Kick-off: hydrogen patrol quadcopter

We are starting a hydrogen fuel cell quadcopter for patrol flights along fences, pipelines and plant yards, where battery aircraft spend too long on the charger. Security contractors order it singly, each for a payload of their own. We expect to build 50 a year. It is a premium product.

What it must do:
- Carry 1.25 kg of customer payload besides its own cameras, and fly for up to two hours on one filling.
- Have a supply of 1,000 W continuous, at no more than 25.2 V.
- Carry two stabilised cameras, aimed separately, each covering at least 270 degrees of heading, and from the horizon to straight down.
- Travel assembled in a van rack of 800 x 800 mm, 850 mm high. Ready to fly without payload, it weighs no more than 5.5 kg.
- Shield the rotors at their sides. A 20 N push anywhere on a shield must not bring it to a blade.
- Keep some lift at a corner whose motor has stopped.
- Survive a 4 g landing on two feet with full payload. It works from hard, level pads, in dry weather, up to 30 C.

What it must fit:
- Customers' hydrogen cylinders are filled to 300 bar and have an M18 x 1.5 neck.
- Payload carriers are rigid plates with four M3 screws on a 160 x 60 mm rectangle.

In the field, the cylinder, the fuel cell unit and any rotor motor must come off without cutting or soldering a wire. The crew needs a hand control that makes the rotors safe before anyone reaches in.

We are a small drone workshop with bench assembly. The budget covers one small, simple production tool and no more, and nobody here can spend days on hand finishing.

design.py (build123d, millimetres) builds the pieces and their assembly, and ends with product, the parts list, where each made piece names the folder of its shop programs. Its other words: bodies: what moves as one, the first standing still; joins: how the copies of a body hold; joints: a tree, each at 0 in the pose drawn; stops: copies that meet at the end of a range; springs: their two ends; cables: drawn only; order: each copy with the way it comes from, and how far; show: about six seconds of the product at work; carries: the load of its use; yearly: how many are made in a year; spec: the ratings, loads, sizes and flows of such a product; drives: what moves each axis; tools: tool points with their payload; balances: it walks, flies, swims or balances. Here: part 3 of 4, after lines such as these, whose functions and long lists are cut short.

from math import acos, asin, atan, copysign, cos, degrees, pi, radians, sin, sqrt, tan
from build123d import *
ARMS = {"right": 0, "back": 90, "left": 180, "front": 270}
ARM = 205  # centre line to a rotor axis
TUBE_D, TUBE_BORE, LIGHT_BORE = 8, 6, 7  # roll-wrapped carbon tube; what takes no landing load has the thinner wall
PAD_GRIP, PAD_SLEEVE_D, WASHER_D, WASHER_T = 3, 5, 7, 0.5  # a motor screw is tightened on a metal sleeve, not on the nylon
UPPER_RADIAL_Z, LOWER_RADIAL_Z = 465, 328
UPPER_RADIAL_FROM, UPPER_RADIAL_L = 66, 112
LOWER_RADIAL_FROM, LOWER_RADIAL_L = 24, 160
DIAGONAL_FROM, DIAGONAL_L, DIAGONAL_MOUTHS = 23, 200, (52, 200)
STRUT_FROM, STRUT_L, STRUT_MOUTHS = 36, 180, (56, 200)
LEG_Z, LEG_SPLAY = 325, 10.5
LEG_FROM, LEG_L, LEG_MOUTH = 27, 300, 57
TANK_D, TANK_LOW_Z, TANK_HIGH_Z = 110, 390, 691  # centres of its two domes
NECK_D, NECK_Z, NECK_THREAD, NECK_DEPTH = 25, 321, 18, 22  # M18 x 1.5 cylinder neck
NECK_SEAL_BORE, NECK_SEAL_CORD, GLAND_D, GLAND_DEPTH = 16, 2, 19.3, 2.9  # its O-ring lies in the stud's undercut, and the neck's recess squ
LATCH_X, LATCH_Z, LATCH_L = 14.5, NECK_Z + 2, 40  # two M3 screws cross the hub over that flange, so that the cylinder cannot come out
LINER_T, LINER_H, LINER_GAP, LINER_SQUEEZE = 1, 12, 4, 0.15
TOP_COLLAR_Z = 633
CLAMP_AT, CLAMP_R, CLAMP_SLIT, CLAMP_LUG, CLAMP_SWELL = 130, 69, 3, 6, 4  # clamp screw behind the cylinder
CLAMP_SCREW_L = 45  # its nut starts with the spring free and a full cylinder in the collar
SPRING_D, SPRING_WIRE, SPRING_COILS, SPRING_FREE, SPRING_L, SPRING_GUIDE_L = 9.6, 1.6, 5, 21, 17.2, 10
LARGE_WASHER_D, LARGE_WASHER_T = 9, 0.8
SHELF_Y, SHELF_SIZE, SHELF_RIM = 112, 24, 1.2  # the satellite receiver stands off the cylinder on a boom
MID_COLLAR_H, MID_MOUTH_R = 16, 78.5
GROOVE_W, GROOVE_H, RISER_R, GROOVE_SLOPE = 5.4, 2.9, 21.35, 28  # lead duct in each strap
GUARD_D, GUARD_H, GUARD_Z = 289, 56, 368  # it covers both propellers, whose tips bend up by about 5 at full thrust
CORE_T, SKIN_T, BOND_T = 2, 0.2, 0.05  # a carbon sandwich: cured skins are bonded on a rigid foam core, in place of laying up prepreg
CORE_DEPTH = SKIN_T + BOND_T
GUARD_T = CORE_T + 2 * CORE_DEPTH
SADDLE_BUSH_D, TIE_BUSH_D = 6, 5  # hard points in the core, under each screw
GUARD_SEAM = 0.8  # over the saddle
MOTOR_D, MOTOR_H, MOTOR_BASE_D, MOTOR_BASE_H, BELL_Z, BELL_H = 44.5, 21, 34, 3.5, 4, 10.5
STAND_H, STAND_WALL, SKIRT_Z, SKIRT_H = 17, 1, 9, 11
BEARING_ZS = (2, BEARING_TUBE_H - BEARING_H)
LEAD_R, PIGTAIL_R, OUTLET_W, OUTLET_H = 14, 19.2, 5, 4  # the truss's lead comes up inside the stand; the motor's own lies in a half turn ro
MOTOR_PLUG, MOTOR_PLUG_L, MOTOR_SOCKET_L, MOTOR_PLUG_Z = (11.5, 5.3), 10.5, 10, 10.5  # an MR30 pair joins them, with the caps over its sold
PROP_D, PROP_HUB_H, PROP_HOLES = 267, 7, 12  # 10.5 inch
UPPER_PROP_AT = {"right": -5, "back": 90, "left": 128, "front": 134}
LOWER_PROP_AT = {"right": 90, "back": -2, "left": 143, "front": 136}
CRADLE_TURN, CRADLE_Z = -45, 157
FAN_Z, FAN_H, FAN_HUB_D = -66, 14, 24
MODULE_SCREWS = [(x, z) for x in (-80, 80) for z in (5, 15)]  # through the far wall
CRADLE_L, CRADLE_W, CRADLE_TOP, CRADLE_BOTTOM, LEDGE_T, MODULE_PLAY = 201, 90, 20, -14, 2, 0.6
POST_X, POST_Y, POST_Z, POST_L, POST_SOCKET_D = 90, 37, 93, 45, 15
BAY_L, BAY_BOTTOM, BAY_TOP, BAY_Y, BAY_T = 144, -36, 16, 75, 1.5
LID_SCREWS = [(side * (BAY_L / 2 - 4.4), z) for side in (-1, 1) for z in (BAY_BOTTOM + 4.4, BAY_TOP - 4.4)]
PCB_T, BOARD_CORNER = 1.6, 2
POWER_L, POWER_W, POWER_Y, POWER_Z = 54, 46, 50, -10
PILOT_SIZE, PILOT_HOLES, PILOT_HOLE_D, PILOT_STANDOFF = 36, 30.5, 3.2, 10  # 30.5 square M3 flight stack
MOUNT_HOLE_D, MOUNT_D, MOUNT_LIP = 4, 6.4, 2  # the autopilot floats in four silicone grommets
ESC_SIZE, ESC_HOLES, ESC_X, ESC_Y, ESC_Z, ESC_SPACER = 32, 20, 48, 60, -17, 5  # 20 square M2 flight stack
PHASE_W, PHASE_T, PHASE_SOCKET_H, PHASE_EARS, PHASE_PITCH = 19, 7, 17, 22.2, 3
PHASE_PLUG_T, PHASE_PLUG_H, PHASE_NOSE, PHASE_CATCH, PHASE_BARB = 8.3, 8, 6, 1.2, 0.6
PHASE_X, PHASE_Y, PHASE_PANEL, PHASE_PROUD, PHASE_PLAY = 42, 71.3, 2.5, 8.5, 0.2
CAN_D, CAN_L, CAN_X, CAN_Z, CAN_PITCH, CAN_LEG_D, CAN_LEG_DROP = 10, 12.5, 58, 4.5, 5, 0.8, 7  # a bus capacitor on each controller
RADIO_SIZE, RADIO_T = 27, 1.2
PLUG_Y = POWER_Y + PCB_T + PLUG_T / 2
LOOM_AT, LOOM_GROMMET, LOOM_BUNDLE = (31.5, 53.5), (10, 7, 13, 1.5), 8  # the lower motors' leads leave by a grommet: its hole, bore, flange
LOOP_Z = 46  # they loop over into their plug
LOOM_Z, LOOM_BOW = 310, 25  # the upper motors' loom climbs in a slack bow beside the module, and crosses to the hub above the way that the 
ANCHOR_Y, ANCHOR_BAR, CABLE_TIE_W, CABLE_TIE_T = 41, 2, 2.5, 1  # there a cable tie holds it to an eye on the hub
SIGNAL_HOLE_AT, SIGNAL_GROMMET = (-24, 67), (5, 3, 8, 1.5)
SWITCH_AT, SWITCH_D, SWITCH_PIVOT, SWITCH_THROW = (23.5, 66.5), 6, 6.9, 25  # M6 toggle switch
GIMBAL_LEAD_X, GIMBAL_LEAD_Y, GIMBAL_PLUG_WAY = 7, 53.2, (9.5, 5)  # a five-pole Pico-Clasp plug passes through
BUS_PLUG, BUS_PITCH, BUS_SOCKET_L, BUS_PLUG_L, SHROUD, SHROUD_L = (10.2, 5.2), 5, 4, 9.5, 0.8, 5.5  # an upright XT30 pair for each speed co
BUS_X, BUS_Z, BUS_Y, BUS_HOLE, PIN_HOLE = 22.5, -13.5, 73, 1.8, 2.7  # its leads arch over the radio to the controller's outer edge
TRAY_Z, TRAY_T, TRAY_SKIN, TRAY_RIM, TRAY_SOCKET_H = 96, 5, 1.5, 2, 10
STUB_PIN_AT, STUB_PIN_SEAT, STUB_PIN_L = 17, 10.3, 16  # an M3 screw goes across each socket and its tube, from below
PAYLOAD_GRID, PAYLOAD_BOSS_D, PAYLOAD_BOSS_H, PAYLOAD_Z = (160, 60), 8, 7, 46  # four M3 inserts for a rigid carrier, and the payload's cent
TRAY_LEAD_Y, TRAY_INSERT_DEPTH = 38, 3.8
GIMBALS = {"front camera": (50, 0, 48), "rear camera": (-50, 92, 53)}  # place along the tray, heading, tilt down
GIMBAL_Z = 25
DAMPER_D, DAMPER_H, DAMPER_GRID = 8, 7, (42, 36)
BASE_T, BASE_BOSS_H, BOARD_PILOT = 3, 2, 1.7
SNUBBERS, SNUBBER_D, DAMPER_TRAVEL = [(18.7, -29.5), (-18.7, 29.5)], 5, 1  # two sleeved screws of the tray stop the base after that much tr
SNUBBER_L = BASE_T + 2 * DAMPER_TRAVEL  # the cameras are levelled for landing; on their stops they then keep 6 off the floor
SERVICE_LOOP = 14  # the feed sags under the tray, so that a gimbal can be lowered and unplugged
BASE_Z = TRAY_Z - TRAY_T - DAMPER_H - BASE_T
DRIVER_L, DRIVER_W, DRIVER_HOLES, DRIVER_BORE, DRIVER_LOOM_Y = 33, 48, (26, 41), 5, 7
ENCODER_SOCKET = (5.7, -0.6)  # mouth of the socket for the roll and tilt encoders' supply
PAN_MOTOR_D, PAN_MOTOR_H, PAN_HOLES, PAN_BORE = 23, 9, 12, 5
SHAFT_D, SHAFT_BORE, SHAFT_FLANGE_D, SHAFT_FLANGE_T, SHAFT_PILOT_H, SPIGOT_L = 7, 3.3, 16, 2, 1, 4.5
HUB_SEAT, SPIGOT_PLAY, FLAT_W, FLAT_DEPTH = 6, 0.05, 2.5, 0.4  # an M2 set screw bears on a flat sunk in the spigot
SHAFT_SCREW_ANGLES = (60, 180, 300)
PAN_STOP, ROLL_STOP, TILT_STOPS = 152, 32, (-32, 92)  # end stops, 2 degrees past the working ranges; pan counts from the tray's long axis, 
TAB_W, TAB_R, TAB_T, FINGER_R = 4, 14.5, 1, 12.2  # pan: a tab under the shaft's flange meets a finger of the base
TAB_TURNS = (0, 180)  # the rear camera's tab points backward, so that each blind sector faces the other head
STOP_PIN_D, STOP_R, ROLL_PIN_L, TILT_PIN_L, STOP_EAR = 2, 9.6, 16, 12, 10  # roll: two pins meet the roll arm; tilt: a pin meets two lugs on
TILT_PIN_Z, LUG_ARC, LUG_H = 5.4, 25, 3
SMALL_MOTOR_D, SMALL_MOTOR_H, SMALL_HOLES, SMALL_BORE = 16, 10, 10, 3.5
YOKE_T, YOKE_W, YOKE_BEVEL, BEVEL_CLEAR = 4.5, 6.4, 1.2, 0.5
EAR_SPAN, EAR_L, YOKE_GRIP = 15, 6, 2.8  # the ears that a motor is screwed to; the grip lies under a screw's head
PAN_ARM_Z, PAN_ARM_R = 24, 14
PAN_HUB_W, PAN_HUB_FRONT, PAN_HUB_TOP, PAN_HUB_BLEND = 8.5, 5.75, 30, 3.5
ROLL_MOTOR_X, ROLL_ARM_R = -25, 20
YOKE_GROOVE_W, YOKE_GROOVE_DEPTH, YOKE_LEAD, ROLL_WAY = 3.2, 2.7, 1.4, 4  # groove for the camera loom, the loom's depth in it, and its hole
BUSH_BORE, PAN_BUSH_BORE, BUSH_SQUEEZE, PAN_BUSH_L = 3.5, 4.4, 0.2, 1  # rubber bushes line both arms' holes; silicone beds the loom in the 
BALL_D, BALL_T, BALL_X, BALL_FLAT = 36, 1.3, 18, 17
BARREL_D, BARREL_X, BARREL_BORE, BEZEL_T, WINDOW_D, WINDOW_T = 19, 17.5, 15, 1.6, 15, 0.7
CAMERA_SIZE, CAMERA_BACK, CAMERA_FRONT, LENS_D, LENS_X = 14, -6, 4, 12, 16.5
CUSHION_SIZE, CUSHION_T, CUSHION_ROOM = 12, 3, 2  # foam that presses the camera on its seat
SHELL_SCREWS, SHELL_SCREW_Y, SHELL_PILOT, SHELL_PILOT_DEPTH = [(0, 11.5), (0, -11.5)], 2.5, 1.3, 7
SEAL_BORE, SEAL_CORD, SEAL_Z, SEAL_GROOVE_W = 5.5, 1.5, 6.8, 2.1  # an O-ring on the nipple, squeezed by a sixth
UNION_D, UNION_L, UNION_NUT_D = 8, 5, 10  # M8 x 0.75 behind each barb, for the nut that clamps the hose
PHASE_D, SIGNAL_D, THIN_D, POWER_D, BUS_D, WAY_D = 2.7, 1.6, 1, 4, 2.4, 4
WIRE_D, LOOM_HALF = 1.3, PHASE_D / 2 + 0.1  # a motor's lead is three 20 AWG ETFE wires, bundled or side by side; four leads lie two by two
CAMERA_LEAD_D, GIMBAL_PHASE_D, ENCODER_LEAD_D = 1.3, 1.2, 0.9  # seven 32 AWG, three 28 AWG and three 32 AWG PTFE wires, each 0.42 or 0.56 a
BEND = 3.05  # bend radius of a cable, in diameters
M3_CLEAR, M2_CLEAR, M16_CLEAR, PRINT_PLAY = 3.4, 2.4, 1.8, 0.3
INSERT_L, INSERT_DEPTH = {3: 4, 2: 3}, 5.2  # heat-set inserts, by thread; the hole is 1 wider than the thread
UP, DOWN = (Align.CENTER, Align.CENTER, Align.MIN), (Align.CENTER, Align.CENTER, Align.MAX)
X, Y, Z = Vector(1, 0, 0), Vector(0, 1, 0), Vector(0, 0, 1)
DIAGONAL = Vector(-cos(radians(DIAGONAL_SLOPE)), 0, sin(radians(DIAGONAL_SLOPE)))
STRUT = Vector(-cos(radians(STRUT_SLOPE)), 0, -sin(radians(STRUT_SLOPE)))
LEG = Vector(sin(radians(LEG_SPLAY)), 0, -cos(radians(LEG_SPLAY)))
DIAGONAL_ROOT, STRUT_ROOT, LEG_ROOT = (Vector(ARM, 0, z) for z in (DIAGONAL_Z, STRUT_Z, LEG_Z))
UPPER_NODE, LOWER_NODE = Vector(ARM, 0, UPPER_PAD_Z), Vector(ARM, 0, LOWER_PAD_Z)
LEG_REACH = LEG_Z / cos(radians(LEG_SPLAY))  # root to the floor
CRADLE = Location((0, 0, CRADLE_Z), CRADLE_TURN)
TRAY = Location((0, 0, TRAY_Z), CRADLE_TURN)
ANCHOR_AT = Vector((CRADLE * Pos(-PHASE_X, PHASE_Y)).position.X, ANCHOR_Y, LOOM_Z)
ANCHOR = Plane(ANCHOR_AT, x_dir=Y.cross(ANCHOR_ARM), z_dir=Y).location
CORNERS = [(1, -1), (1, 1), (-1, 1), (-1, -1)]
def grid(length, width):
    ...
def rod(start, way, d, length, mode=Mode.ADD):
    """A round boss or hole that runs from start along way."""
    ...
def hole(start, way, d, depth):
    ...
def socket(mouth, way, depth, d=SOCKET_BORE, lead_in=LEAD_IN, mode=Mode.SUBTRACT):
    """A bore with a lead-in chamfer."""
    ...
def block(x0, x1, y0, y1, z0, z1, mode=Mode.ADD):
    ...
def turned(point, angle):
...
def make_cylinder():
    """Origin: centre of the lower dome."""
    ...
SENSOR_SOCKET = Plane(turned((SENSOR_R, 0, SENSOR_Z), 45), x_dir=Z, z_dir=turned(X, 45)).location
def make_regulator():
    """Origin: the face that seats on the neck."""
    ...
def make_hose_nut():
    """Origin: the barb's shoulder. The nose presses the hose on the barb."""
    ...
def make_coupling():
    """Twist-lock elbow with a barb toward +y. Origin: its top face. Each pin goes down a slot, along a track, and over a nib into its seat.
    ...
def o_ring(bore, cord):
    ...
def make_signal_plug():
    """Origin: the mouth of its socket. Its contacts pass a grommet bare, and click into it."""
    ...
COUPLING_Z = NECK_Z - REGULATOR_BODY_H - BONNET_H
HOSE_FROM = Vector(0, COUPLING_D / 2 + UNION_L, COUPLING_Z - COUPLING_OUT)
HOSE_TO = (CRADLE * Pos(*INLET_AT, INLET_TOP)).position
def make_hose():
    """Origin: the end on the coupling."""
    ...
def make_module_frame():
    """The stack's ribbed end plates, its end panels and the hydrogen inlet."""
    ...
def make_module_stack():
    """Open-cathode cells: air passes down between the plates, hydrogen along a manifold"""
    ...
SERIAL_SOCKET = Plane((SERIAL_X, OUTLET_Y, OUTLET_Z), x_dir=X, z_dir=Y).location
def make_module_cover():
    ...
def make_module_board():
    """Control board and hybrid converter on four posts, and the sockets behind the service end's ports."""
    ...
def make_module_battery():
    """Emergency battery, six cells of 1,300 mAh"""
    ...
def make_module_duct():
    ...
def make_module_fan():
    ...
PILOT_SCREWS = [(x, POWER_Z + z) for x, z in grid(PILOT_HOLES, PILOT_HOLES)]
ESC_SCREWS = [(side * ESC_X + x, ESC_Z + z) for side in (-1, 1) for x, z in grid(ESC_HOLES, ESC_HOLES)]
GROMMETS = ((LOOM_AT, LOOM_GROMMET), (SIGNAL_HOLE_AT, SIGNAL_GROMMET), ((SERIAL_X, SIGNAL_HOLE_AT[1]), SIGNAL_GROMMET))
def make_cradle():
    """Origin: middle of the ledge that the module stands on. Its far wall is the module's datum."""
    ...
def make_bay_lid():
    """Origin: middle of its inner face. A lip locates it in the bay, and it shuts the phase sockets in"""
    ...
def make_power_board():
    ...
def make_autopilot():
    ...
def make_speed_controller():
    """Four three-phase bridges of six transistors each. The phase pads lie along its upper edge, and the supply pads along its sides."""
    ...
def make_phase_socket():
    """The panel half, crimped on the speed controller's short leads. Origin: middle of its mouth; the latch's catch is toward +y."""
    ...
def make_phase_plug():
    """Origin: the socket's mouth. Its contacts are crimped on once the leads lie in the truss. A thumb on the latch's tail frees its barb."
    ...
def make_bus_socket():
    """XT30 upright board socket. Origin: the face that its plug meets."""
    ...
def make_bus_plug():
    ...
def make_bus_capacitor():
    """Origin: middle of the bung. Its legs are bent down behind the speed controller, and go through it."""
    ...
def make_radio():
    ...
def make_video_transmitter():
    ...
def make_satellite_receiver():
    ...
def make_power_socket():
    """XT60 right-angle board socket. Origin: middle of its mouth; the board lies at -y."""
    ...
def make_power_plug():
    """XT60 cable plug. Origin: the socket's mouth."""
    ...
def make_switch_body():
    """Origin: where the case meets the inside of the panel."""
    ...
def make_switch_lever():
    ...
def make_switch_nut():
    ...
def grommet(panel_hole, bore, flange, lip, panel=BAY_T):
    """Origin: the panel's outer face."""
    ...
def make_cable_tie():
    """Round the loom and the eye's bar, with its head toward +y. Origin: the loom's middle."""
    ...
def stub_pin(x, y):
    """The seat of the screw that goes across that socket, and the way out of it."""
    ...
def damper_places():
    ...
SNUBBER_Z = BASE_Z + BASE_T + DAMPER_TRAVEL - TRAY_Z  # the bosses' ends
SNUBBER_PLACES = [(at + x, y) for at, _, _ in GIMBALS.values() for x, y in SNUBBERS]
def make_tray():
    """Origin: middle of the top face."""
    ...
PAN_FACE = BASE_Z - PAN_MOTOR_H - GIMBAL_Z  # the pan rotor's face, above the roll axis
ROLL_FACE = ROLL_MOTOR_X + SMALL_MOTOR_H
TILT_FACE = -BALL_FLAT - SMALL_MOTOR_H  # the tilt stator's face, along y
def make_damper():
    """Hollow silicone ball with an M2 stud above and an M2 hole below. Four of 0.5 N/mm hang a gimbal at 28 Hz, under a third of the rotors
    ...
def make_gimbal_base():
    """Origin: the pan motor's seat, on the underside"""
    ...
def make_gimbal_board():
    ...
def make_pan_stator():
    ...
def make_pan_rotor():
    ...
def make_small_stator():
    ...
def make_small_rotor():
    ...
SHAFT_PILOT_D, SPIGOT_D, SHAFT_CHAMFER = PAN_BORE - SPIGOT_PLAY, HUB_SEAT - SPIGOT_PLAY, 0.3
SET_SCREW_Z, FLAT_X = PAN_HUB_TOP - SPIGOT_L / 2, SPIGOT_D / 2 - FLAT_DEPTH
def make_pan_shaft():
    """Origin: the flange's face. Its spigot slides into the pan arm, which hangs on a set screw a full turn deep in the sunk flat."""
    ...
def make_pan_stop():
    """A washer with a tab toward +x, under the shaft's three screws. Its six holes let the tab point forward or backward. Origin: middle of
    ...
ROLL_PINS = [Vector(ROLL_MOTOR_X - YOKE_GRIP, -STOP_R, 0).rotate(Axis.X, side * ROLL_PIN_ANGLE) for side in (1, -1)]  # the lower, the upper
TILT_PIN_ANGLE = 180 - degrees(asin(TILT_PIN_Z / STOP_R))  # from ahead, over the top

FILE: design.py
TILT_PIN = Vector(BALL_X + STOP_R * cos(radians(TILT_PIN_ANGLE)), TILT_FACE - YOKE_GRIP, TILT_PIN_Z)
ROLL_STATOR = Plane((ROLL_MOTOR_X, 0, 0), x_dir=Y, z_dir=X)
ROLL_ROTOR = Plane((ROLL_MOTOR_X, 0, 0), x_dir=Z, z_dir=X)
ROLL_OUTPUT = Plane((ROLL_FACE, 0, 0), x_dir=Z, z_dir=-X)
TILT_STATOR = Plane((BALL_X, TILT_FACE, 0), x_dir=Z, z_dir=Y)


def pan_arm_course(inward):
    """The pan arm's centre line, moved toward the inside of its curve."""
    x, z = ROLL_MOTOR_X - YOKE_T / 2 + inward, PAN_ARM_Z - inward
    return [(PAN_HUB_FRONT, 0, z), (x, 0, z, PAN_ARM_R - inward), (x, 0, -STOP_EAR)]


def roll_arm_course(inward):
    x, y = ROLL_FACE + YOKE_T / 2 + inward, TILT_FACE - YOKE_T / 2 + inward
    return [(x, EAR_L / 2, 0), (x, y, 0, ROLL_ARM_R - inward), (BALL_X + EAR_L / 2, y, 0)]


PAN_BEVEL_FROM, ROLL_BEVEL_FROM = PAN_HUB_FRONT + PAN_HUB_W / 2 + PAN_HUB_BLEND, EAR_L + 2.5  # from the start of each course


def bevel_course(arm_course, start):
    """The centre line of the bevel's cutter: it runs in from behind the arm's back, and off the far end."""
    (first, corner, last), clear = arm_course(-YOKE_T / 2 - BEVEL_CLEAR), arm_course(-YOKE_T / 2 - BEVEL_CLEAR - YOKE_BEVEL - 0.1)[0]
    into, out = (Vector(corner[:3]) - Vector(first)).normalized(), (Vector(last) - Vector(corner[:3])).normalized()
    return [tuple(Vector(clear) + into * start), (*(Vector(first) + into * (start + 3)), 4), corner, tuple(Vector(last) + out * 3)]


def bevel(run, across):
    side = (YOKE_BEVEL + BEVEL_CLEAR) * sqrt(2)
    for face in (-YOKE_W / 2, YOKE_W / 2):
        band([(*(Vector(c[:3]) + across * face), *c[3:]) for c in run], 0, across, side, side, Mode.SUBTRACT, 45)


def ears(plane, one=EAR_L / 2, other=EAR_L / 2):
    """What a small motor is screwed to, on plane and behind it; the screws lie along its x. The ears reach that far to -y and +y."""
    with Locations(plane):
        block(-EAR_SPAN / 2, EAR_SPAN / 2, -one, other, -YOKE_GRIP, 0)
        with GridLocations(SMALL_HOLES, 0, 2, 1):
            Cylinder(M16_CLEAR / 2, YOKE_GRIP, align=DOWN, mode=Mode.SUBTRACT)


def make_pan_arm():
    """Origin: where the pan axis meets the roll axis."""
    back, blend = PAN_ARM_Z + YOKE_T / 2, -PAN_HUB_W / 2 - PAN_HUB_BLEND
    with BuildPart() as arm:
        band(pan_arm_course(0), 0, Y, YOKE_T, YOKE_W)
        block(-PAN_HUB_W / 2, PAN_HUB_FRONT, -PAN_HUB_W / 2, PAN_HUB_W / 2, back - YOKE_T, PAN_HUB_TOP)
        block(blend, -PAN_HUB_W / 2, -YOKE_W / 2, YOKE_W / 2, back, back + PAN_HUB_BLEND)
        hole((blend, -YOKE_W, back + PAN_HUB_BLEND), Y, 2 * PAN_HUB_BLEND, 2 * YOKE_W)
        bevel(bevel_course(pan_arm_course, PAN_BEVEL_FROM), Y)
        ears(ROLL_STATOR, STOP_EAR, STOP_EAR)
        for at in ROLL_PINS:
            hole(at, X, STOP_PIN_D, YOKE_GRIP)
        band(pan_arm_course(YOKE_T / 2), 0, Y, 2 * YOKE_GROOVE_DEPTH, YOKE_GROOVE_W, Mode.SUBTRACT)
        socket((0, 0, PAN_HUB_TOP), -Z, PAN_HUB_TOP - back + YOKE_T, HUB_SEAT, SHAFT_CHAMFER)
        hole((0, 0, SET_SCREW_Z), X, 2, PAN_HUB_FRONT)
    return arm.part


def make_roll_arm():
    """Origin: where the pan axis meets the roll axis."""
    with BuildPart() as arm:
        band(roll_arm_course(0), 0, Z, YOKE_T, YOKE_W)
        bevel(bevel_course(roll_arm_course, ROLL_BEVEL_FROM), Z)
        ears(ROLL_OUTPUT)
        ears(TILT_STATOR, STOP_EAR)
        hole(TILT_PIN, Y, STOP_PIN_D, YOKE_GRIP)
        band(roll_arm_course(YOKE_T / 2), 0, Z, 2 * YOKE_GROOVE_DEPTH, YOKE_GROOVE_W, Mode.SUBTRACT)
        hole(ROLL_OUTPUT.origin, X, ROLL_WAY, YOKE_T)
    return arm.part


def camera_ball():
    """Both shells as one. Origin: the ball's centre; the lens looks along +x and the tilt motor lies at -y."""
    room = BALL_D / 2 - BALL_T
    with BuildPart() as inside:
        Sphere(room, rotation=(0, 90, 0))
        split(bisect_by=Plane.XZ.offset(BALL_FLAT - YOKE_GRIP), keep=Keep.BOTTOM)
        for x in (CAMERA_BACK - CUSHION_ROOM - 1.2, CAMERA_FRONT):  # bulkheads and ribs that box the camera in
            block(x, x + 1.2, -room, room, -room, room, Mode.SUBTRACT)
        for side in (-1, 1):
            block(CAMERA_BACK - CUSHION_ROOM - 1, CAMERA_FRONT + 1, -room, room, side * (CAMERA_SIZE / 2 + PRINT_PLAY), side * room, Mode.SUBTRACT)
    with BuildPart() as ball:
        Sphere(BALL_D / 2, rotation=(0, 90, 0))
        rod((0, 0, 0), X, BARREL_D, BARREL_X)
        rod((0, 0, 0), -Y, SMALL_MOTOR_D, BALL_FLAT)
        split(bisect_by=Plane.XZ.offset(BALL_FLAT), keep=Keep.BOTTOM)
        add(inside.part, mode=Mode.SUBTRACT)
        hole((0, 0, 0), X, LENS_D + 2 * PRINT_PLAY, BALL_D)
        hole((BARREL_X - 3, 0, 0), X, BARREL_BORE, BALL_D)
    return ball.part


def make_motor_shell():
    with BuildPart() as shell:
        add(camera_ball())
        split(bisect_by=Plane.XZ)
        pin = degrees(asin(STOP_PIN_D / 2 / STOP_R))
        for start in (TILT_PIN_ANGLE + TILT_STOPS[0] - pin - LUG_ARC, TILT_PIN_ANGLE + TILT_STOPS[1] + pin):  # the tilt stops
            with BuildSketch(Plane.XZ.offset(BALL_FLAT - YOKE_GRIP)):
                add(sector(SMALL_MOTOR_D / 2 + 0.3, STOP_R + 1, start, LUG_ARC))
            extrude(amount=YOKE_GRIP + LUG_H)
        hole((0, -BALL_FLAT, 0), Y, SMALL_BORE, YOKE_GRIP)
        for z in (-SMALL_HOLES / 2, SMALL_HOLES / 2):
            hole((0, -BALL_FLAT, z), Y, M16_CLEAR, YOKE_GRIP)
        for x, z in SHELL_SCREWS:
            hole((x, 0, z), -Y, SHELL_PILOT, SHELL_PILOT_DEPTH)
    return shell.part


def make_cover_shell():
    with BuildPart() as shell:
        add(camera_ball())
        split(bisect_by=Plane.XZ, keep=Keep.BOTTOM)
        for x, z in SHELL_SCREWS:
            hole((x, 0, z), Y, 2, SHELL_SCREW_Y)
            hole((x, SHELL_SCREW_Y, z), Y, 3.8, BALL_D)
    return shell.part


def make_bezel():
    """Origin: the face that lies on the ball's barrel."""
    with BuildPart() as bezel:
        Cylinder(BARREL_D / 2 + 0.2, BEZEL_T, align=UP)
        chamfer(bezel.edges().group_by(Axis.Z)[-1], 0.4)
        rod((0, 0, 0), -Z, BARREL_BORE - 2 * PRINT_PLAY, 2)
        hole((0, 0, -2), Z, LENS_D + 2 * PRINT_PLAY, BEZEL_T + 2)
        hole((0, 0, BEZEL_T), -Z, WINDOW_D + 2 * PRINT_PLAY, WINDOW_T)
    return bezel.part


def make_window():
    with BuildPart() as glass:
        Cylinder(WINDOW_D / 2, WINDOW_T, align=UP)
    return glass.part


def make_cushion():
    with BuildPart() as foam:
        Box(CUSHION_SIZE, CUSHION_SIZE, CUSHION_T, align=UP)
    return foam.part


def make_camera():
    with BuildPart() as camera:
        block(CAMERA_BACK, CAMERA_FRONT, -CAMERA_SIZE / 2, CAMERA_SIZE / 2, -CAMERA_SIZE / 2, CAMERA_SIZE / 2)
        rod((CAMERA_FRONT, 0, 0), X, LENS_D, LENS_X - CAMERA_FRONT)
        hole((LENS_X, 0, 0), -X, LENS_D - 4, 0.6)
    return camera.part


# ---- Standard parts. A screw's origin lies under its head, and its shank points to -z.

def screw(d, length, head_d, head_h, dome, key=0):
    with BuildPart() as part:
        Cylinder(head_d / 2, head_h, align=UP)
        fillet(part.edges().group_by(Axis.Z)[-1], dome)
        Cylinder(d / 2, length, align=DOWN)
        chamfer(part.edges().group_by(Axis.Z)[0], 0.12 * d)
        with BuildSketch(Plane.XY.offset(head_h)):
            if key:
                RegularPolygon(key / 2, 6, major_radius=False)
            else:
                Rectangle(0.9 * d, 0.22 * d)
                Rectangle(0.22 * d, 0.9 * d)
        extrude(amount=-0.55 * head_h, mode=Mode.SUBTRACT)
    return part.part


def cap_screw(d, length):
    """ISO 4762"""
    head_d, key = {2: (3.8, 1.5), 3: (5.5, 2.5)}[d]
    return screw(d, length, head_d, d, 0.1 * d, key)


def button_screw(length):
    """ISO 7380 M3"""
    return screw(3, length, 5.7, 1.65, 1.4, 2)


def pan_screw(d, length):
    """ISO 7045, and thread-forming screws with the same head"""
    head_d, head_h = {1.6: (3.2, 1.3), 1.7: (3.2, 1.4), 2: (4, 1.6), 2.2: (4.2, 1.8)}[d]
    return screw(d, length, head_d, head_h, 0.5 * head_h)


def set_screw(d, length):
    """ISO 4026; the origin lies on its top face"""
    with BuildPart() as part:
        Cylinder(d / 2, length, align=DOWN)
        chamfer(part.edges().group_by(Axis.Z)[0], 0.12 * d)
        with BuildSketch():
            RegularPolygon(0.45, 6, major_radius=False)
        extrude(amount=-0.6 * d, mode=Mode.SUBTRACT)
    return part.part


def dowel(length):
    """ISO 2338"""
    with BuildPart() as part:
        Cylinder(STOP_PIN_D / 2, length, align=UP)
        chamfer(part.edges().filter_by(GeomType.CIRCLE), 0.2)
    return part.part


def nut(d, across, height):
    with BuildPart() as part:
        with BuildSketch():
            RegularPolygon(across / 2, 6, major_radius=False)
            Circle(d / 2, mode=Mode.SUBTRACT)
        extrude(amount=height)
    return part.part


def lock_nut():
    """ISO 10511 M3"""
    with BuildPart() as part:
        add(nut(3, 5.5, 2.4))
        add(sleeve(5.2, 3, 4))
    return part.part


def sleeve(d, bore, length, align=UP):
    with BuildPart() as part:
        Cylinder(d / 2, length, align=align)
        Cylinder(bore / 2, length, align=align, mode=Mode.SUBTRACT)
    return part.part


def insert(thread):
    return sleeve(thread + 1, thread, INSERT_L[thread], DOWN)


def make_standoff():
    with BuildPart() as standoff:
        with BuildSketch():
            RegularPolygon(2.75, 6, major_radius=False)
        extrude(amount=PILOT_STANDOFF)
        Cylinder(1.5, 6, align=DOWN)
        hole((0, 0, PILOT_STANDOFF), -Z, 3, 6)
    return standoff.part


# ---- Places

def facing(point, way):
    return Plane(point, z_dir=way).location


ARM_PLACES = [Rot(0, 0, a) for a in ARMS.values()]
FLIP = Rot(180, 0, 0)
STANDS = [arm * Pos(LOWER_NODE) for arm in ARM_PLACES] + [arm * Pos(UPPER_NODE) * FLIP for arm in ARM_PLACES]
MOTORS = [stand * Pos(0, 0, STAND_H) for stand in STANDS]
LOWER_MOTORS, UPPER_MOTORS = MOTORS[:4], MOTORS[4:]
UPPER_ROTORS = [Location(motor.position, UPPER_PROP_AT[name]) * FLIP for motor, name in zip(UPPER_MOTORS, ARMS)]
LOWER_ROTORS = [Location(motor.position, LOWER_PROP_AT[name]) for motor, name in zip(LOWER_MOTORS, ARMS)]
ROTORS = LOWER_ROTORS + UPPER_ROTORS
PROP_SEAT = Pos(0, 0, MOTOR_H + PROP_HUB_H / 2)
CLAMP = Location((0, 0, TOP_COLLAR_Z + LINER_H / 2), CLAMP_AT) * Pos(CLAMP_R, 0, 0)
PLUG = CRADLE * Pos(0, PLUG_Y, POWER_Z + POWER_W / 2)
SWITCH = CRADLE * Location((*SWITCH_AT, BAY_TOP - BAY_T), 90)
LEVER = SWITCH * Pos(0, 0, SWITCH_PIVOT) * Rot(0, -SWITCH_THROW / 2, 0)
PILOT_Y, RADIO_Y = POWER_Y + PCB_T + PILOT_STANDOFF + MOUNT_LIP, ESC_Y + PCB_T + ESC_SPACER
BASES = [Location((0, 0, BASE_Z), CRADLE_TURN) * Pos(at, 0, 0) for at, _, _ in GIMBALS.values()]
PANS = [Location((base.position.X, base.position.Y, GIMBAL_Z), heading) for base, (_, heading, _) in zip(BASES, GIMBALS.values())]
BALLS = [pan * Pos(BALL_X, 0, 0) * Rot(0, tilt, 0) for pan, (_, _, tilt) in zip(PANS, GIMBALS.values())]
TILT_ROTOR = Plane((0, TILT_FACE, 0), x_dir=Z, z_dir=Y)
TILT_OUTPUT = Plane((0, -BALL_FLAT, 0), x_dir=Z, z_dir=-Y)
DRIVER_Z = BASE_T + BASE_BOSS_H
PHASE_MOUTH = BAY_TOP - BAY_T + PHASE_PANEL + PHASE_PROUD
PHASE_SOCKETS = [CRADLE * Pos(x, PHASE_Y, PHASE_MOUTH) for x in (-PHASE_X, PHASE_X)]  # the upper motors', the lower motors'
BUS_SOCKETS = [CRADLE * Plane((x, POWER_Y + PCB_T + BUS_SOCKET_L, BUS_Z), x_dir=-Z, z_dir=Y).location for x in (-BUS_X, BUS_X)]
LATCHES = [Pos(x, 0, LATCH_Z) for x in (-LATCH_X, LATCH_X)]
SNUBBER_SEATS = [TRAY * Pos(x, y, SNUBBER_Z) * FLIP for x, y in SNUBBER_PLACES]
SERIAL_PLUG, SENSOR_PLUG = CRADLE * SERIAL_SOCKET, Pos(0, 0, NECK_Z) * SENSOR_SOCKET
CLAMP_FACE = CLAMP_SLIT / 2 + CLAMP_LUG
MOTOR_SEATS = [stand * Pos(x, y, -PAD_GRIP) for stand in STANDS for x, y in MOTOR_TAPS[2:]]  # the outer ends of the sleeves
STUB_PINS = [TRAY * facing(*stub_pin(x, y)) for x, y in CORNERS]


def in_bay(x, y, z):
    """A place on the cradle's far side, with its z pointing out of the bay."""
    return CRADLE * Pos(x, y, z) * Rot(-90, 0, 0)


def yoke_screws(frames, plane):
    return [frame * plane.location * Pos(x, 0, -YOKE_GRIP) * FLIP for frame in frames for x in (-SMALL_HOLES / 2, SMALL_HOLES / 2)]


if __name__ == "__main__":
    diagonal, upper_radial, lower_radial, strut, leg, post = make_diagonal(), make_upper_radial(), make_lower_radial(), make_strut(), make_leg(), make_post()
    upper_node, lower_node, foot, seat_pad = make_upper_node(), make_lower_node(), make_foot(), make_seat_pad()
    guard, outer_skin, inner_skin, guard_tie = make_guard(), make_outer_skin(), make_inner_skin(), make_guard_tie()
    saddle_bush, tie_bush, motor_sleeve, washer = sleeve(SADDLE_BUSH_D, 3.2, CORE_T), sleeve(TIE_BUSH_D, 2.2, CORE_T), sleeve(PAD_SLEEVE_D, 3.2, PAD_GRIP + STAND_H), sleeve(WASHER_D, 3.2, WASHER_T)
    hose_nut, lead_grommet, pilot_mount = make_hose_nut(), grommet(*SIGNAL_GROMMET), grommet(MOUNT_HOLE_D, 3, MOUNT_D, MOUNT_LIP, PCB_T)
    phase_socket, phase_plug, signal_plug, bus_capacitor = make_phase_socket(), make_phase_plug(), make_signal_plug(), make_bus_capacitor()
    bus_socket, bus_plug, motor_socket, motor_plug = make_bus_socket(), make_bus_plug(), make_motor_socket(), make_motor_plug()
    motor_stand, lead_cover, large_washer, snubber = make_motor_stand(), make_lead_cover(), sleeve(LARGE_WASHER_D, 3.2, LARGE_WASHER_T), sleeve(SNUBBER_D, 3.2, SNUBBER_L)
    pan_stop, roll_pin, tilt_pin = make_pan_stop(), dowel(ROLL_PIN_L), dowel(TILT_PIN_L)
    motor_base, motor_stator, motor_bearing, motor_bell, motor_cap = make_motor_base(), make_motor_stator(), make_motor_bearing(), make_motor_bell(), make_motor_cap()
    upper_propeller, lower_propeller, speed_controller = make_upper_propeller(), make_lower_propeller(), make_speed_controller()
    damper, gimbal_base, gimbal_board, pan_shaft, pan_arm, roll_arm = make_damper(), make_gimbal_base(), make_gimbal_board(), make_pan_shaft(), make_pan_arm(), make_roll_arm()
    pan_stator, pan_rotor, small_stator, small_rotor = make_pan_stator(), make_pan_rotor(), make_small_stator(), make_small_rotor()
    motor_shell, cover_shell, camera, cushion, bezel, window = make_motor_shell(), make_cover_shell(), make_camera(), make_cushion(), make_bezel(), make_window()
    pan_bush, roll_bush = sleeve(HUB_SEAT + BUSH_SQUEEZE, PAN_BUSH_BORE, PAN_BUSH_L, DOWN), sleeve(ROLL_WAY + BUSH_SQUEEZE, BUSH_BORE, YOKE_T - YOKE_GROOVE_DEPTH)
    m3_insert, m2_insert, standoff, spacer = insert(3), insert(2), make_standoff(), sleeve(4, 2.2, ESC_SPACER)
    m3x6, m3x10, m3x12, motor_screw, m2_nut, hub_screw = button_screw(6), button_screw(10), button_screw(12), cap_screw(3, 25), nut(2, 4, 2.2), set_screw(2, 3)
    m2x5, m2x6, m2x10, m2x12, m3x40, stub_screw = pan_screw(2, 5), cap_screw(2, 6), pan_screw(2, 10), cap_screw(2, 12), cap_screw(3, LATCH_L), button_screw(STUB_PIN_L)
    m16x5, board_screw, shell_screw = pan_screw(1.6, 5), pan_screw(2.2, 6.5), pan_screw(1.7, 8)

    assembly = Compound(children=[
        Pos(0, 0, TANK_LOW_Z) * make_basket(),  # Basket-1
        Pos(0, 0, TOP_COLLAR_Z) * make_top_collar(),  # Top collar-1
        Location((0, 0, TOP_COLLAR_Z), CLAMP_AT) * make_liner(),  # Liner-1
        Location((0, 0, UPPER_RADIAL_Z + MID_COLLAR_H / 2 - LINER_H), CLAMP_AT) * make_guide_strip(),  # Guide strip-1
        *[facing(Z * TANK_LOW_Z + seat_way(a) * TANK_D / 2, seat_way(a)) * seat_pad for a in ARMS.values()],  # Seat pad
        CLAMP * facing(Y * CLAMP_FACE, Y) * washer,  # Clamp washer-1
        CLAMP * facing(Y * (CLAMP_FACE + WASHER_T), Y) * cap_screw(3, CLAMP_SCREW_L),  # Clamp screw-1
        CLAMP * facing(-Y * CLAMP_FACE, -Y) * make_clamp_spring(),  # Clamp spring-1
        CLAMP * facing(-Y * (CLAMP_FACE + SPRING_L), -Y) * large_washer,  # Spring seat-1
        CLAMP * facing(-Y * (CLAMP_FACE + SPRING_L + LARGE_WASHER_T), -Y) * lock_nut(),  # Clamp nut-1
        *[latch * facing(-Y * LATCH_L / 2, -Y) * m3_insert for latch in LATCHES],  # Latch insert
        *[latch * facing(Y * LATCH_L / 2, Y) * m3x40 for latch in LATCHES],  # Latch screw
        *[arm * Pos(UPPER_NODE) * upper_node for arm in ARM_PLACES],  # Upper node
        *[arm * Pos(LOWER_NODE) * lower_node for arm in ARM_PLACES],  # Lower node
        *[arm * facing(DIAGONAL_ROOT + DIAGONAL * DIAGONAL_FROM, DIAGONAL) * diagonal for arm in ARM_PLACES],  # Diagonal
        *[arm * facing((UPPER_RADIAL_FROM, 0, UPPER_RADIAL_Z), X) * upper_radial for arm in ARM_PLACES],  # Upper radial
        *[arm * facing((LOWER_RADIAL_FROM, 0, LOWER_RADIAL_Z), X) * lower_radial for arm in ARM_PLACES],  # Lower radial
        *[arm * facing(STRUT_ROOT + STRUT * STRUT_FROM, STRUT) * strut for arm in ARM_PLACES],  # Strut
        *[arm * facing(LEG_ROOT + LEG * LEG_FROM, LEG) * leg for arm in ARM_PLACES],  # Leg
        *[arm * Pos(LEG_ROOT + LEG * LEG_REACH) * Rot(0, -LEG_SPLAY, 0) * foot for arm in ARM_PLACES],  # Foot
        *[arm * Pos(ARM, 0, GUARD_Z) * guard for arm in ARM_PLACES],  # Guard
        *[arm * Pos(ARM, 0, GUARD_Z) * outer_skin for arm in ARM_PLACES],  # Outer skin
        *[arm * Pos(ARM, 0, GUARD_Z) * inner_skin for arm in ARM_PLACES],  # Inner skin
        *[arm * facing(at - way * CORE_DEPTH, -way) * saddle_bush for arm in ARM_PLACES for at, way in guard_screws()],  # Saddle bush
        *[arm * facing(at - way * CORE_DEPTH, -way) * tie_bush for arm in ARM_PLACES for at, way in tie_screws()],  # Tie bush
        *[arm * Location((ARM / 2, ARM / 2, GUARD_Z), 45) * guard_tie for arm in ARM_PLACES],  # Guard tie
        *[arm * facing(at, -way) * m3_insert for arm in ARM_PLACES for at, way in guard_screws()],  # Guard insert
        *[arm * facing(at - way * GUARD_T, -way) * m3x6 for arm in ARM_PLACES for at, way in guard_screws()],  # Guard screw
        *[arm * facing(at - way * GUARD_T, -way) * m2x10 for arm in ARM_PLACES for at, way in tie_screws()[:2]],  # Tie screw
        *[arm * facing(at + way * (ARM * sqrt(2) - GUARD_D + GUARD_T), way) * m2_nut for arm in ARM_PLACES for at, way in tie_screws()[:2]],  # Tie nut

        *[stand * motor_stand for stand in STANDS],  # Motor stand
        *[stand * lead_cover for stand in STANDS],  # Lead cover
        *[stand * MOTOR_PAIR * motor_socket for stand in STANDS],  # Motor socket
        *[stand * MOTOR_PAIR * motor_plug for stand in STANDS],  # Motor plug
        *[motor * motor_base for motor in MOTORS],  # Motor base
        *[motor * motor_stator for motor in MOTORS],  # Motor stator
        *[motor * Pos(0, 0, z) * motor_bearing for motor in MOTORS for z in BEARING_ZS],  # Motor bearing
        *[rotor * motor_bell for rotor in ROTORS],  # Motor bell
        *[rotor * motor_cap for rotor in ROTORS],  # Motor cap
        *[seat * motor_sleeve for seat in MOTOR_SEATS],  # Motor sleeve
        *[seat * FLIP * washer for seat in MOTOR_SEATS],  # Motor washer
        *[seat * FLIP * Pos(0, 0, WASHER_T) * motor_screw for seat in MOTOR_SEATS],  # Motor screw
        *[rotor * PROP_SEAT * lower_propeller for rotor in LOWER_ROTORS],  # Lower propeller
        *[rotor * PROP_SEAT * FLIP * upper_propeller for rotor in UPPER_ROTORS],  # Upper propeller
        *[rotor * Pos(x, 0, MOTOR_H + PROP_HUB_H) * m3x12 for rotor in ROTORS for x in (-PROP_HOLES / 2, PROP_HOLES / 2)],  # Propeller screw

        Pos(0, 0, TANK_LOW_Z) * make_cylinder(),  # Cylinder-1
        Pos(0, 0, NECK_Z) * make_regulator(),  # Regulator-1
        SENSOR_PLUG * signal_plug,  # Sensor plug-1
        Pos(0, 0, NECK_Z + GLAND_DEPTH / 2) * o_ring(NECK_SEAL_BORE, NECK_SEAL_CORD),  # Neck seal-1
        Pos(0, 0, COUPLING_Z - SEAL_Z) * o_ring(SEAL_BORE, SEAL_CORD),  # Coupling seal-1
        Pos(0, 0, COUPLING_Z) * make_coupling(),  # Coupling-1
        Pos(HOSE_FROM) * make_hose(),  # Hose-1
        *[facing(at, way) * hose_nut for at, way in ((HOSE_FROM, Y), (HOSE_TO, Z))],  # Hose nut

        CRADLE * make_cradle(),  # Cradle-1
        CRADLE * make_module_frame(),  # Module frame-1
        CRADLE * make_module_stack(),  # Module stack-1
        CRADLE * make_module_cover(),  # Module cover-1
        CRADLE * make_module_board(),  # Module board-1
        CRADLE * make_module_battery(),  # Module battery-1
        CRADLE * make_module_duct(),  # Module duct-1
        CRADLE * Pos(0, 0, FAN_Z) * make_module_fan(),  # Module fan-1
        *[in_bay(x, CRADLE_W / 2, z) * m3x10 for x, z in MODULE_SCREWS],  # Module screw
        SERIAL_PLUG * signal_plug,  # Serial plug-1

        *[in_bay(x, POWER_Y, z) * m3_insert for x, z in PILOT_SCREWS],  # Stack insert
        *[in_bay(x, y, z) * m2_insert for places, y in ((ESC_SCREWS, ESC_Y), (LID_SCREWS, BAY_Y)) for x, z in places],  # Bay insert
        in_bay(0, POWER_Y, POWER_Z) * make_power_board(),  # Power board-1
        *[in_bay(x, POWER_Y + PCB_T, z) * standoff for x, z in PILOT_SCREWS],  # Standoff
        in_bay(0, PILOT_Y, POWER_Z) * make_autopilot(),  # Autopilot-1
        *[in_bay(x, PILOT_Y + PCB_T, z) * pilot_mount for x, z in PILOT_SCREWS],  # Autopilot grommet
        *[in_bay(x, PILOT_Y + PCB_T + MOUNT_LIP, z) * m3x10 for x, z in PILOT_SCREWS],  # Autopilot screw
        *[in_bay(x, ESC_Y, ESC_Z) * speed_controller for x in (-ESC_X, ESC_X)],  # Speed controller
        *[in_bay(x, ESC_Y - 1, CAN_Z) * bus_capacitor for x in (-CAN_X, CAN_X)],  # Bus capacitor
        *[place * phase_socket for place in PHASE_SOCKETS],  # Phase socket
        *[place * phase_plug for place in PHASE_SOCKETS],  # Phase plug
        *[place * bus_socket for place in BUS_SOCKETS],  # Bus socket
        *[place * bus_plug for place in BUS_SOCKETS],  # Bus plug
        *[in_bay(x, ESC_Y + PCB_T, z) * spacer for x, z in ESC_SCREWS],  # Spacer
        in_bay(-ESC_X, RADIO_Y, ESC_Z) * make_video_transmitter(),  # Video transmitter-1
        in_bay(ESC_X, RADIO_Y, ESC_Z) * make_radio(),  # Radio-1
        *[in_bay(x, RADIO_Y + RADIO_T, z) * m2x12 for x, z in ESC_SCREWS],  # Stack screw
        PLUG * make_power_socket(),  # Power socket-1
        PLUG * make_power_plug(),  # Power plug-1
        SWITCH * make_switch_body(),  # Arming switch-1
        LEVER * make_switch_lever(),  # Arming switch lever-1
        SWITCH * Pos(0, 0, BAY_T) * make_switch_nut(),  # Switch nut-1
        CRADLE * Pos(*LOOM_AT, BAY_TOP) * grommet(*LOOM_GROMMET),  # Loom grommet-1
        *[CRADLE * Pos(*at, BAY_TOP) * lead_grommet for at, _ in GROMMETS[1:]],  # Lead grommet
        ANCHOR * make_cable_tie(),  # Cable tie-1
        in_bay(0, BAY_Y, (BAY_TOP + BAY_BOTTOM) / 2) * make_bay_lid(),  # Bay lid-1
        *[in_bay(x, BAY_Y + BAY_T, z) * m2x5 for x, z in LID_SCREWS],  # Lid screw
        Pos(0, SHELF_Y, TOP_COLLAR_Z + LINER_H) * make_satellite_receiver(),  # Satellite receiver-1

        *[Location((0, 0, POST_Z), CRADLE_TURN) * Pos(x * POST_X, y * POST_Y, 0) * post for x, y in CORNERS],  # Post
        TRAY * make_tray(),  # Tray-1
        *[TRAY * Pos(x, y, -TRAY_T) * FLIP * m2_insert for x, y in damper_places()],  # Tray insert
        *[TRAY * Pos(x, y, -PAYLOAD_BOSS_H) * FLIP * m3_insert for x, y in grid(*PAYLOAD_GRID)],  # Payload insert
        *[place * m3_insert for place in STUB_PINS],  # Stub insert
        *[place * stub_screw for place in STUB_PINS],  # Stub screw
        *[seat * m3_insert for seat in SNUBBER_SEATS],  # Snubber insert
        *[seat * snubber for seat in SNUBBER_SEATS],  # Snubber sleeve
        *[seat * Pos(0, 0, SNUBBER_L) * large_washer for seat in SNUBBER_SEATS],  # Snubber washer
        *[seat * Pos(0, 0, SNUBBER_L + LARGE_WASHER_T) * m3x10 for seat in SNUBBER_SEATS],  # Snubber screw
        *[base * Pos(x, y, BASE_T) * damper for base in BASES for x, y in grid(*DAMPER_GRID)],  # Damper
        *[base * gimbal_base for base in BASES],  # Gimbal base
        *[base * Pos(x, y, 0) * FLIP * m2x6 for base in BASES for x, y in grid(*DAMPER_GRID)],  # Damper screw
        *[base * Pos(0, 0, DRIVER_Z) * gimbal_board for base in BASES],  # Gimbal board
        *[base * Pos(x, y, DRIVER_Z + PCB_T) * board_screw for base in BASES for x, y in grid(*DRIVER_HOLES)],  # Board screw
        *[base * FLIP * pan_stator for base in BASES],  # Pan stator
        *[base * Rot(0, 0, a + 45) * Pos(PAN_HOLES / 2, 0, BASE_T) * m16x5 for base in BASES for a in ARMS.values()],  # Pan motor screw
        *[pan * Pos(0, 0, PAN_FACE + PAN_MOTOR_H) * FLIP * pan_rotor for pan in PANS],  # Pan rotor
        *[pan * Pos(0, 0, PAN_FACE) * pan_shaft for pan in PANS],  # Pan shaft
        *[pan * Location((0, 0, PAN_FACE - SHAFT_FLANGE_T - TAB_T), turn) * pan_stop for pan, turn in zip(PANS, TAB_TURNS)],  # Pan stop
        *[pan * Rot(0, 0, a) * Pos(PAN_HOLES / 2, 0, PAN_FACE - SHAFT_FLANGE_T - TAB_T) * FLIP * m16x5 for pan in PANS for a in SHAFT_SCREW_ANGLES],  # Shaft screw
        *[pan * pan_arm for pan in PANS],  # Pan arm
        *[pan * facing(at, X) * roll_pin for pan in PANS for at in ROLL_PINS],  # Roll pin
        *[pan * facing((FLAT_X + 3, 0, SET_SCREW_Z), X) * hub_screw for pan in PANS],  # Hub screw
        *[pan * Pos(0, 0, PAN_HUB_TOP - SPIGOT_L) * pan_bush for pan in PANS],  # Pan bush
        *[pan * ROLL_STATOR.location * small_stator for pan in PANS],  # Roll stator
        *[pan * ROLL_ROTOR.location * small_rotor for pan in PANS],  # Roll rotor
        *[pan * roll_arm for pan in PANS],  # Roll arm
        *[pan * facing(TILT_PIN, Y) * tilt_pin for pan in PANS],  # Tilt pin
        *[pan * facing(X * ROLL_FACE, X) * roll_bush for pan in PANS],  # Roll bush
        *[pan * TILT_STATOR.location * small_stator for pan in PANS],  # Tilt stator
        *[ball * TILT_ROTOR.location * small_rotor for ball in BALLS],  # Tilt rotor
        *[place * m16x5 for frames, plane in ((PANS, ROLL_STATOR), (PANS, ROLL_OUTPUT), (PANS, TILT_STATOR), (BALLS, TILT_OUTPUT)) for place in yoke_screws(frames, plane)],  # Yoke screw
        *[ball * motor_shell for ball in BALLS],  # Motor shell
        *[ball * cover_shell for ball in BALLS],  # Cover shell
        *[ball * facing((x, SHELL_SCREW_Y, z), Y) * shell_screw for ball in BALLS for x, z in SHELL_SCREWS],  # Shell screw
        *[ball * camera for ball in BALLS],  # Camera
        *[ball * facing(X * (CAMERA_BACK - CUSHION_ROOM), X) * cushion for ball in BALLS],  # Cushion
        *[ball * facing(X * BARREL_X, X) * bezel for ball in BALLS],  # Bezel
        *[ball * facing(X * (BARREL_X + BEZEL_T - WINDOW_T), X) * window for ball in BALLS],  # Window
    ])


# ---- The product

def names(piece, *numbers):
    return [f"{piece}-{n}" for n in numbers]


def several(piece, count, group=0):
    """The copies of one group, where each group has count of them."""
    return names(piece, *range(group * count + 1, (group + 1) * count + 1))


def spot(place, point=(0, 0, 0)):
    return (place * Pos(point)).position


def heading(place, way):
    return spot(place, way) - place.position


def put(copies, way=None, travel=40):
    return {"put": copies, "from": way, "travel": travel} if way else {"put": copies}


def tapped(d, pitch, places, way, depth):
    return [{"male": False, "d": d, "pitch": pitch, "from": Vector(at), "to": Vector(at) + way * depth} for at in places]


def stud(d, pitch, start, end):
    return [{"male": True, "d": d, "pitch": pitch, "from": [0, 0, start], "to": [0, 0, end]}]


def union_thread(shoulder, way):
    return [{"male": True, "d": UNION_D, "pitch": 0.75, "from": Vector(shoulder), "to": Vector(shoulder) - way * UNION_L}]


def printed(folder, finish="white plastic"):
    return {"folder": folder, "material": "PA12", "finish": finish}


def machined(folder, **more):
    return {"folder": folder, "material": "aluminium 7075-T6", "finish": "black anodised", **more}


def bought(name, material, finish, grams, **more):
    return {"bought": name, "material": material, "finish": finish, "grams": grams, **more}


def tube(length, bore=TUBE_BORE):
    return bought(f"carbon fibre tube {TUBE_D} x {bore}, roll-wrapped, cut to {length}", "carbon fibre", "black plastic", round(length * pi / 4 * (TUBE_D ** 2 - bore ** 2) * 0.00155, 1))


def skin(depth):
    length = round(2 * pi * (GUARD_D / 2 - depth - SKIN_T / 2) - GUARD_SEAM)
    return bought(f"carbon fibre strip {GUARD_H} x {SKIN_T}, unidirectional, cured, cut to {length}", "carbon fibre", "white paint", round(length * GUARD_H * SKIN_T * 0.00155, 1))


def gimbal_motor(name, grams, holes, count, start, face, way):
    places = [turned((holes / 2, 0, face), start + k * 360 / count) for k in range(count)]
    return bought(name, "aluminium and steel", "black anodised", grams, threads=tapped(1.6, 0.35, places, way, 2.8))


def cable(d, colour, corners, bodies=("frame",), place=Location()):
    """A cable through corners, bent at its least radius. bodies: one for all, or one for each corner."""
    points, arcs = bends(corners, BEND * d)
    ends = [[(points[0], (points[1] - points[0]).normalized())], [(points[-1], (points[-1] - points[-2]).normalized())]]
    through = []
    for k, stations in enumerate([ends[0], *arcs, ends[1]]):
        for point, way in stations:
            if not through or (spot(place, point) - through[-1][1]).length > 0.5:
                through.append([bodies[min(k, len(bodies) - 1)], spot(place, point), heading(place, way)])
    return {"d": d, "finish": f"{colour} rubber", "through": through}


def on_arm(name, corners):
    return [(*turned(tuple(c)[:3], ARMS[name]), *tuple(c)[3:]) for c in corners]


def on_cradle(corners):
    return [spot(CRADLE, c) for c in corners]


def into_stand(k):
    """The last corner and the end of a truss's lead, at the back of its socket."""
    return [spot(STANDS[k], (x, 0, MOTOR_PLUG_Z)) for x in (-LEAD_R, MOTOR_SOCKET_X)]


def upper_motor_lead(k, name):
    """Two by two from the plug up to the hub's level, through the cable tie, and round the regulator to its own strap."""
    side = -0.9
    across, up = (LOOM_HALF * way for way in {"right": (1, 1), "back": (-1, 1), "left": (-1, -1), "front": (1, -1)}[name])
    x, z = ANCHOR_AT.X + across, LOOM_Z + up
    turns = {"right": [(x, 34)], "back": [(x, 34)], "left": [(x, 29), (-20, 25)], "front": [(x, 33), (26, 20), (26, -19)]}[name]
    start = spot(PHASE_SOCKETS[0], Z * PHASE_PLUG_H) + Vector(across, up, 0)
    bow = [start + Z * (20 - up / 4), (x, start.Y + LOOM_BOW, LOOM_Z - 45 - up / 4, 30), (x, start.Y + LOOM_BOW, z, 20 + up)]
    arm = [(RISER_R, side, z), *strap_course(side), (ARM - LEAD_R, side, UPPER_RADIAL_Z)]
    return cable(PHASE_D, "black", [start, *bow, *[(*turn, z) for turn in turns], *on_arm(name, arm), *into_stand(k + 4)])


def lower_motor_lead(k, name):
    """From the plug over to the grommet, back along its gallery and up the strut."""
    *gallery, (x, y, _) = gallery_course(name)
    across, row = LOWER_LOOM[name]
    at, top = (PHASE_X + across * PHASE_PITCH, PHASE_Y - row * PHASE_PITCH / 2), LOOP_Z - row * LOOM_HALF
    loop = [(*at, PHASE_MOUTH + PHASE_PLUG_H), (*at, top), (x, y, top)]
    return cable(PHASE_D, "black", [*on_cradle(loop + gallery[:0:-1]), *on_arm(name, [crossing(STRUT_ROOT, STRUT, X, ARM - LEAD_R)]), *into_stand(k)])


def motor_pigtail(stand):
    """The motor's own three wires, cut short and laid side by side. Their half turn lets the motor be lifted aside and unplugged."""
    end, r, level = MOTOR_SOCKET_X + MOTOR_SOCKET_L + MOTOR_PLUG_L, PIGTAIL_R / cos(radians(22.5)), STAND_H + OUTLET_H / 2
    round_stand = [(*turned((r, 0, z), angle), radius) for angle, z, radius in ((45, SKIRT_Z + 4, 16), (90, SKIRT_Z + 4, 16), (135, level - 4, 16))]
    corners = [(end, 0, MOTOR_PLUG_Z), (r, 0, MOTOR_PLUG_Z), *round_stand, (-PIGTAIL_R, OUTLET_W, level), (-PIGTAIL_R, OUTLET_W / 2, level)]
    return [cable(WIRE_D, "black", corners, place=stand * Pos(0, 0, step * WIRE_D)) for step in (-1, 0, 1)]


def receiver_lead():
    side, (x, y), level = 1.45, SIGNAL_HOLE_AT, LOOM_Z + LOOM_BUNDLE / 2 - SIGNAL_D / 2
    bay = on_cradle([(-PILOT_SIZE / 2, y, POWER_Z + 6), (x, y, POWER_Z + 6), (x, y, LOOP_Z), (x, y, level - CRADLE_Z)])
    bay[-1] += Y * LOOM_BOW
    _, knee, top = receiver_exit()
    arm = [(ANCHOR_Y - 9, side, level + 1), (RISER_R, side, level + 1), *strap_course(side), crossing(DIAGONAL_ROOT, DIAGONAL, Z, UPPER_RADIAL_Z) + Y * side,
           knee, top + Z * 5, (SHELF_Y - SHELF_SIZE / 2, 0, top.Z + 2.2)]
    return cable(SIGNAL_D, "grey", [*bay, (ANCHOR_AT.X, ANCHOR_Y + 11, level), (ANCHOR_AT.X, ANCHOR_Y - 6, level), *on_arm("back", arm)])


def gimbal_leads(k, name):
    """The camera's lead, and for each motor one twisted lead for its phases and one for its encoder. All but the pan motor's go down the pan shaft.
    They are soldered at the head. On the bench their nineteen crimped contacts pass the bores one by one, and click into two plugs above the board:
    the encoders' four supply wires branch off to the smaller."""
    (_, _, top), (back, _, _, big), _ = pan_arm_course(YOKE_T / 2 - YOKE_LEAD)
    level, skew, loop = DRIVER_Z + PCB_T + 2, CRADLE_TURN - GIMBALS[name][1], DRIVER_L / 2 + 4
    hand, links = skew / abs(skew), ["frame"] * 2 + [f"{name} pan"] * 3 + [f"{name} roll"] * 3 + [f"{name} tilt"]

    def lead(d, colour, x, y, rest):
        """x, y: its place in the pan shaft's bore."""
        z = BASE_Z + level - GIMBAL_Z - hand * x
        corners = [turned((hand * y, -DRIVER_LOOM_Y, z), skew), turned((hand * y, -hand * x, z), skew), (x, y, top - x - 0.6), *rest]
        return cable(d, colour, corners, links[:len(corners)], PANS[k])

    def to_roll_motor(d, colour, x, y):
        return lead(d, colour, x, y, [(back + x, y, top - x, big - 2 - x), (ROLL_MOTOR_X + 1 + x, y, SMALL_MOTOR_D / 2 - 0.5)])

    def through_roll(d, colour, x, y, bore, depths, z, end):
        """bore: its place in the roll motor. depths: how deep it lies in each leg of the roll arm's groove."""
        (front, _, _), (_, _, _, wide), _ = roll_arm_course(YOKE_T / 2 - depths[0])
        side = TILT_FACE - depths[1]
        return lead(d, colour, x, y, [(back + x, y, top - x, big - x), (back + x, *bore), (front, *bore), (front, side, z, wide), (end[0], side, z), (*end[1:], z)])

    to_stator = (BALL_X - 7.5, BALL_X - 4.5, TILT_FACE + 0.5)
    return [through_roll(CAMERA_LEAD_D, "black", -0.4, 0, (0.3, 0.65), (0.7, 1.9), 0.65, (BALL_X + 0.6, BALL_X + 0.6, -CAMERA_SIZE / 2)),
            through_roll(GIMBAL_PHASE_D, "black", 0.7, 0.65, (0.3, -0.65), (0.7, 0.7), -0.65, to_stator), to_roll_motor(GIMBAL_PHASE_D, "black", 0.7, -0.65),
            through_roll(ENCODER_LEAD_D, "grey", -0.35, -1.1, (-0.65, 0), (1.65, 1.75), -0.9, to_stator), to_roll_motor(ENCODER_LEAD_D, "grey", -0.35, 1.1),
            cable(ENCODER_LEAD_D, "grey", [(SHAFT_BORE / 2, ENCODER_SOCKET[1], level - 1), (*ENCODER_SOCKET, level - 1)], place=BASES[k]),
            *[cable(d, colour, [(DRIVER_L / 2 - 0.5, y, level), (loop, y, level), (loop, y, -1.5), (PAN_MOTOR_D / 2 - 0.5, y, -1.5)], place=BASES[k])
              for d, colour, y in ((GIMBAL_PHASE_D, "black", 0.6), (ENCODER_LEAD_D, "grey", -0.6))]]


def gimbal_feed(at):
    """Supply, return, and a twisted lead for the serial link and the video, side by side from the bay through the tray."""
    way, level = at / abs(at), BASE_Z + DRIVER_Z + PCB_T + 1.5 - CRADLE_Z
    runs = []
    for step, colour in ((-1.1, "red"), (0, "black"), (1.1, "white")):
        x, y = way * (GIMBAL_LEAD_X + step), TRAY_LEAD_Y - 1.5 * step
        down = [(x, GIMBAL_LEAD_Y, POWER_Z - POWER_W / 2 + 0.5), (x, GIMBAL_LEAD_Y, BAY_BOTTOM - 6), (x, y, TRAY_Z - CRADLE_Z + 7)]
        sag = [(x, y, level - SERVICE_LOOP, 8), (at - way * 24, y, level - SERVICE_LOOP, 8), (at - way * 12, y, level, 8)]
        runs.append(cable(THIN_D, colour, [*down, *sag, (at - way * step, y, level), (at - way * step, DRIVER_W / 2 - 0.5, level)], place=CRADLE))
    return runs
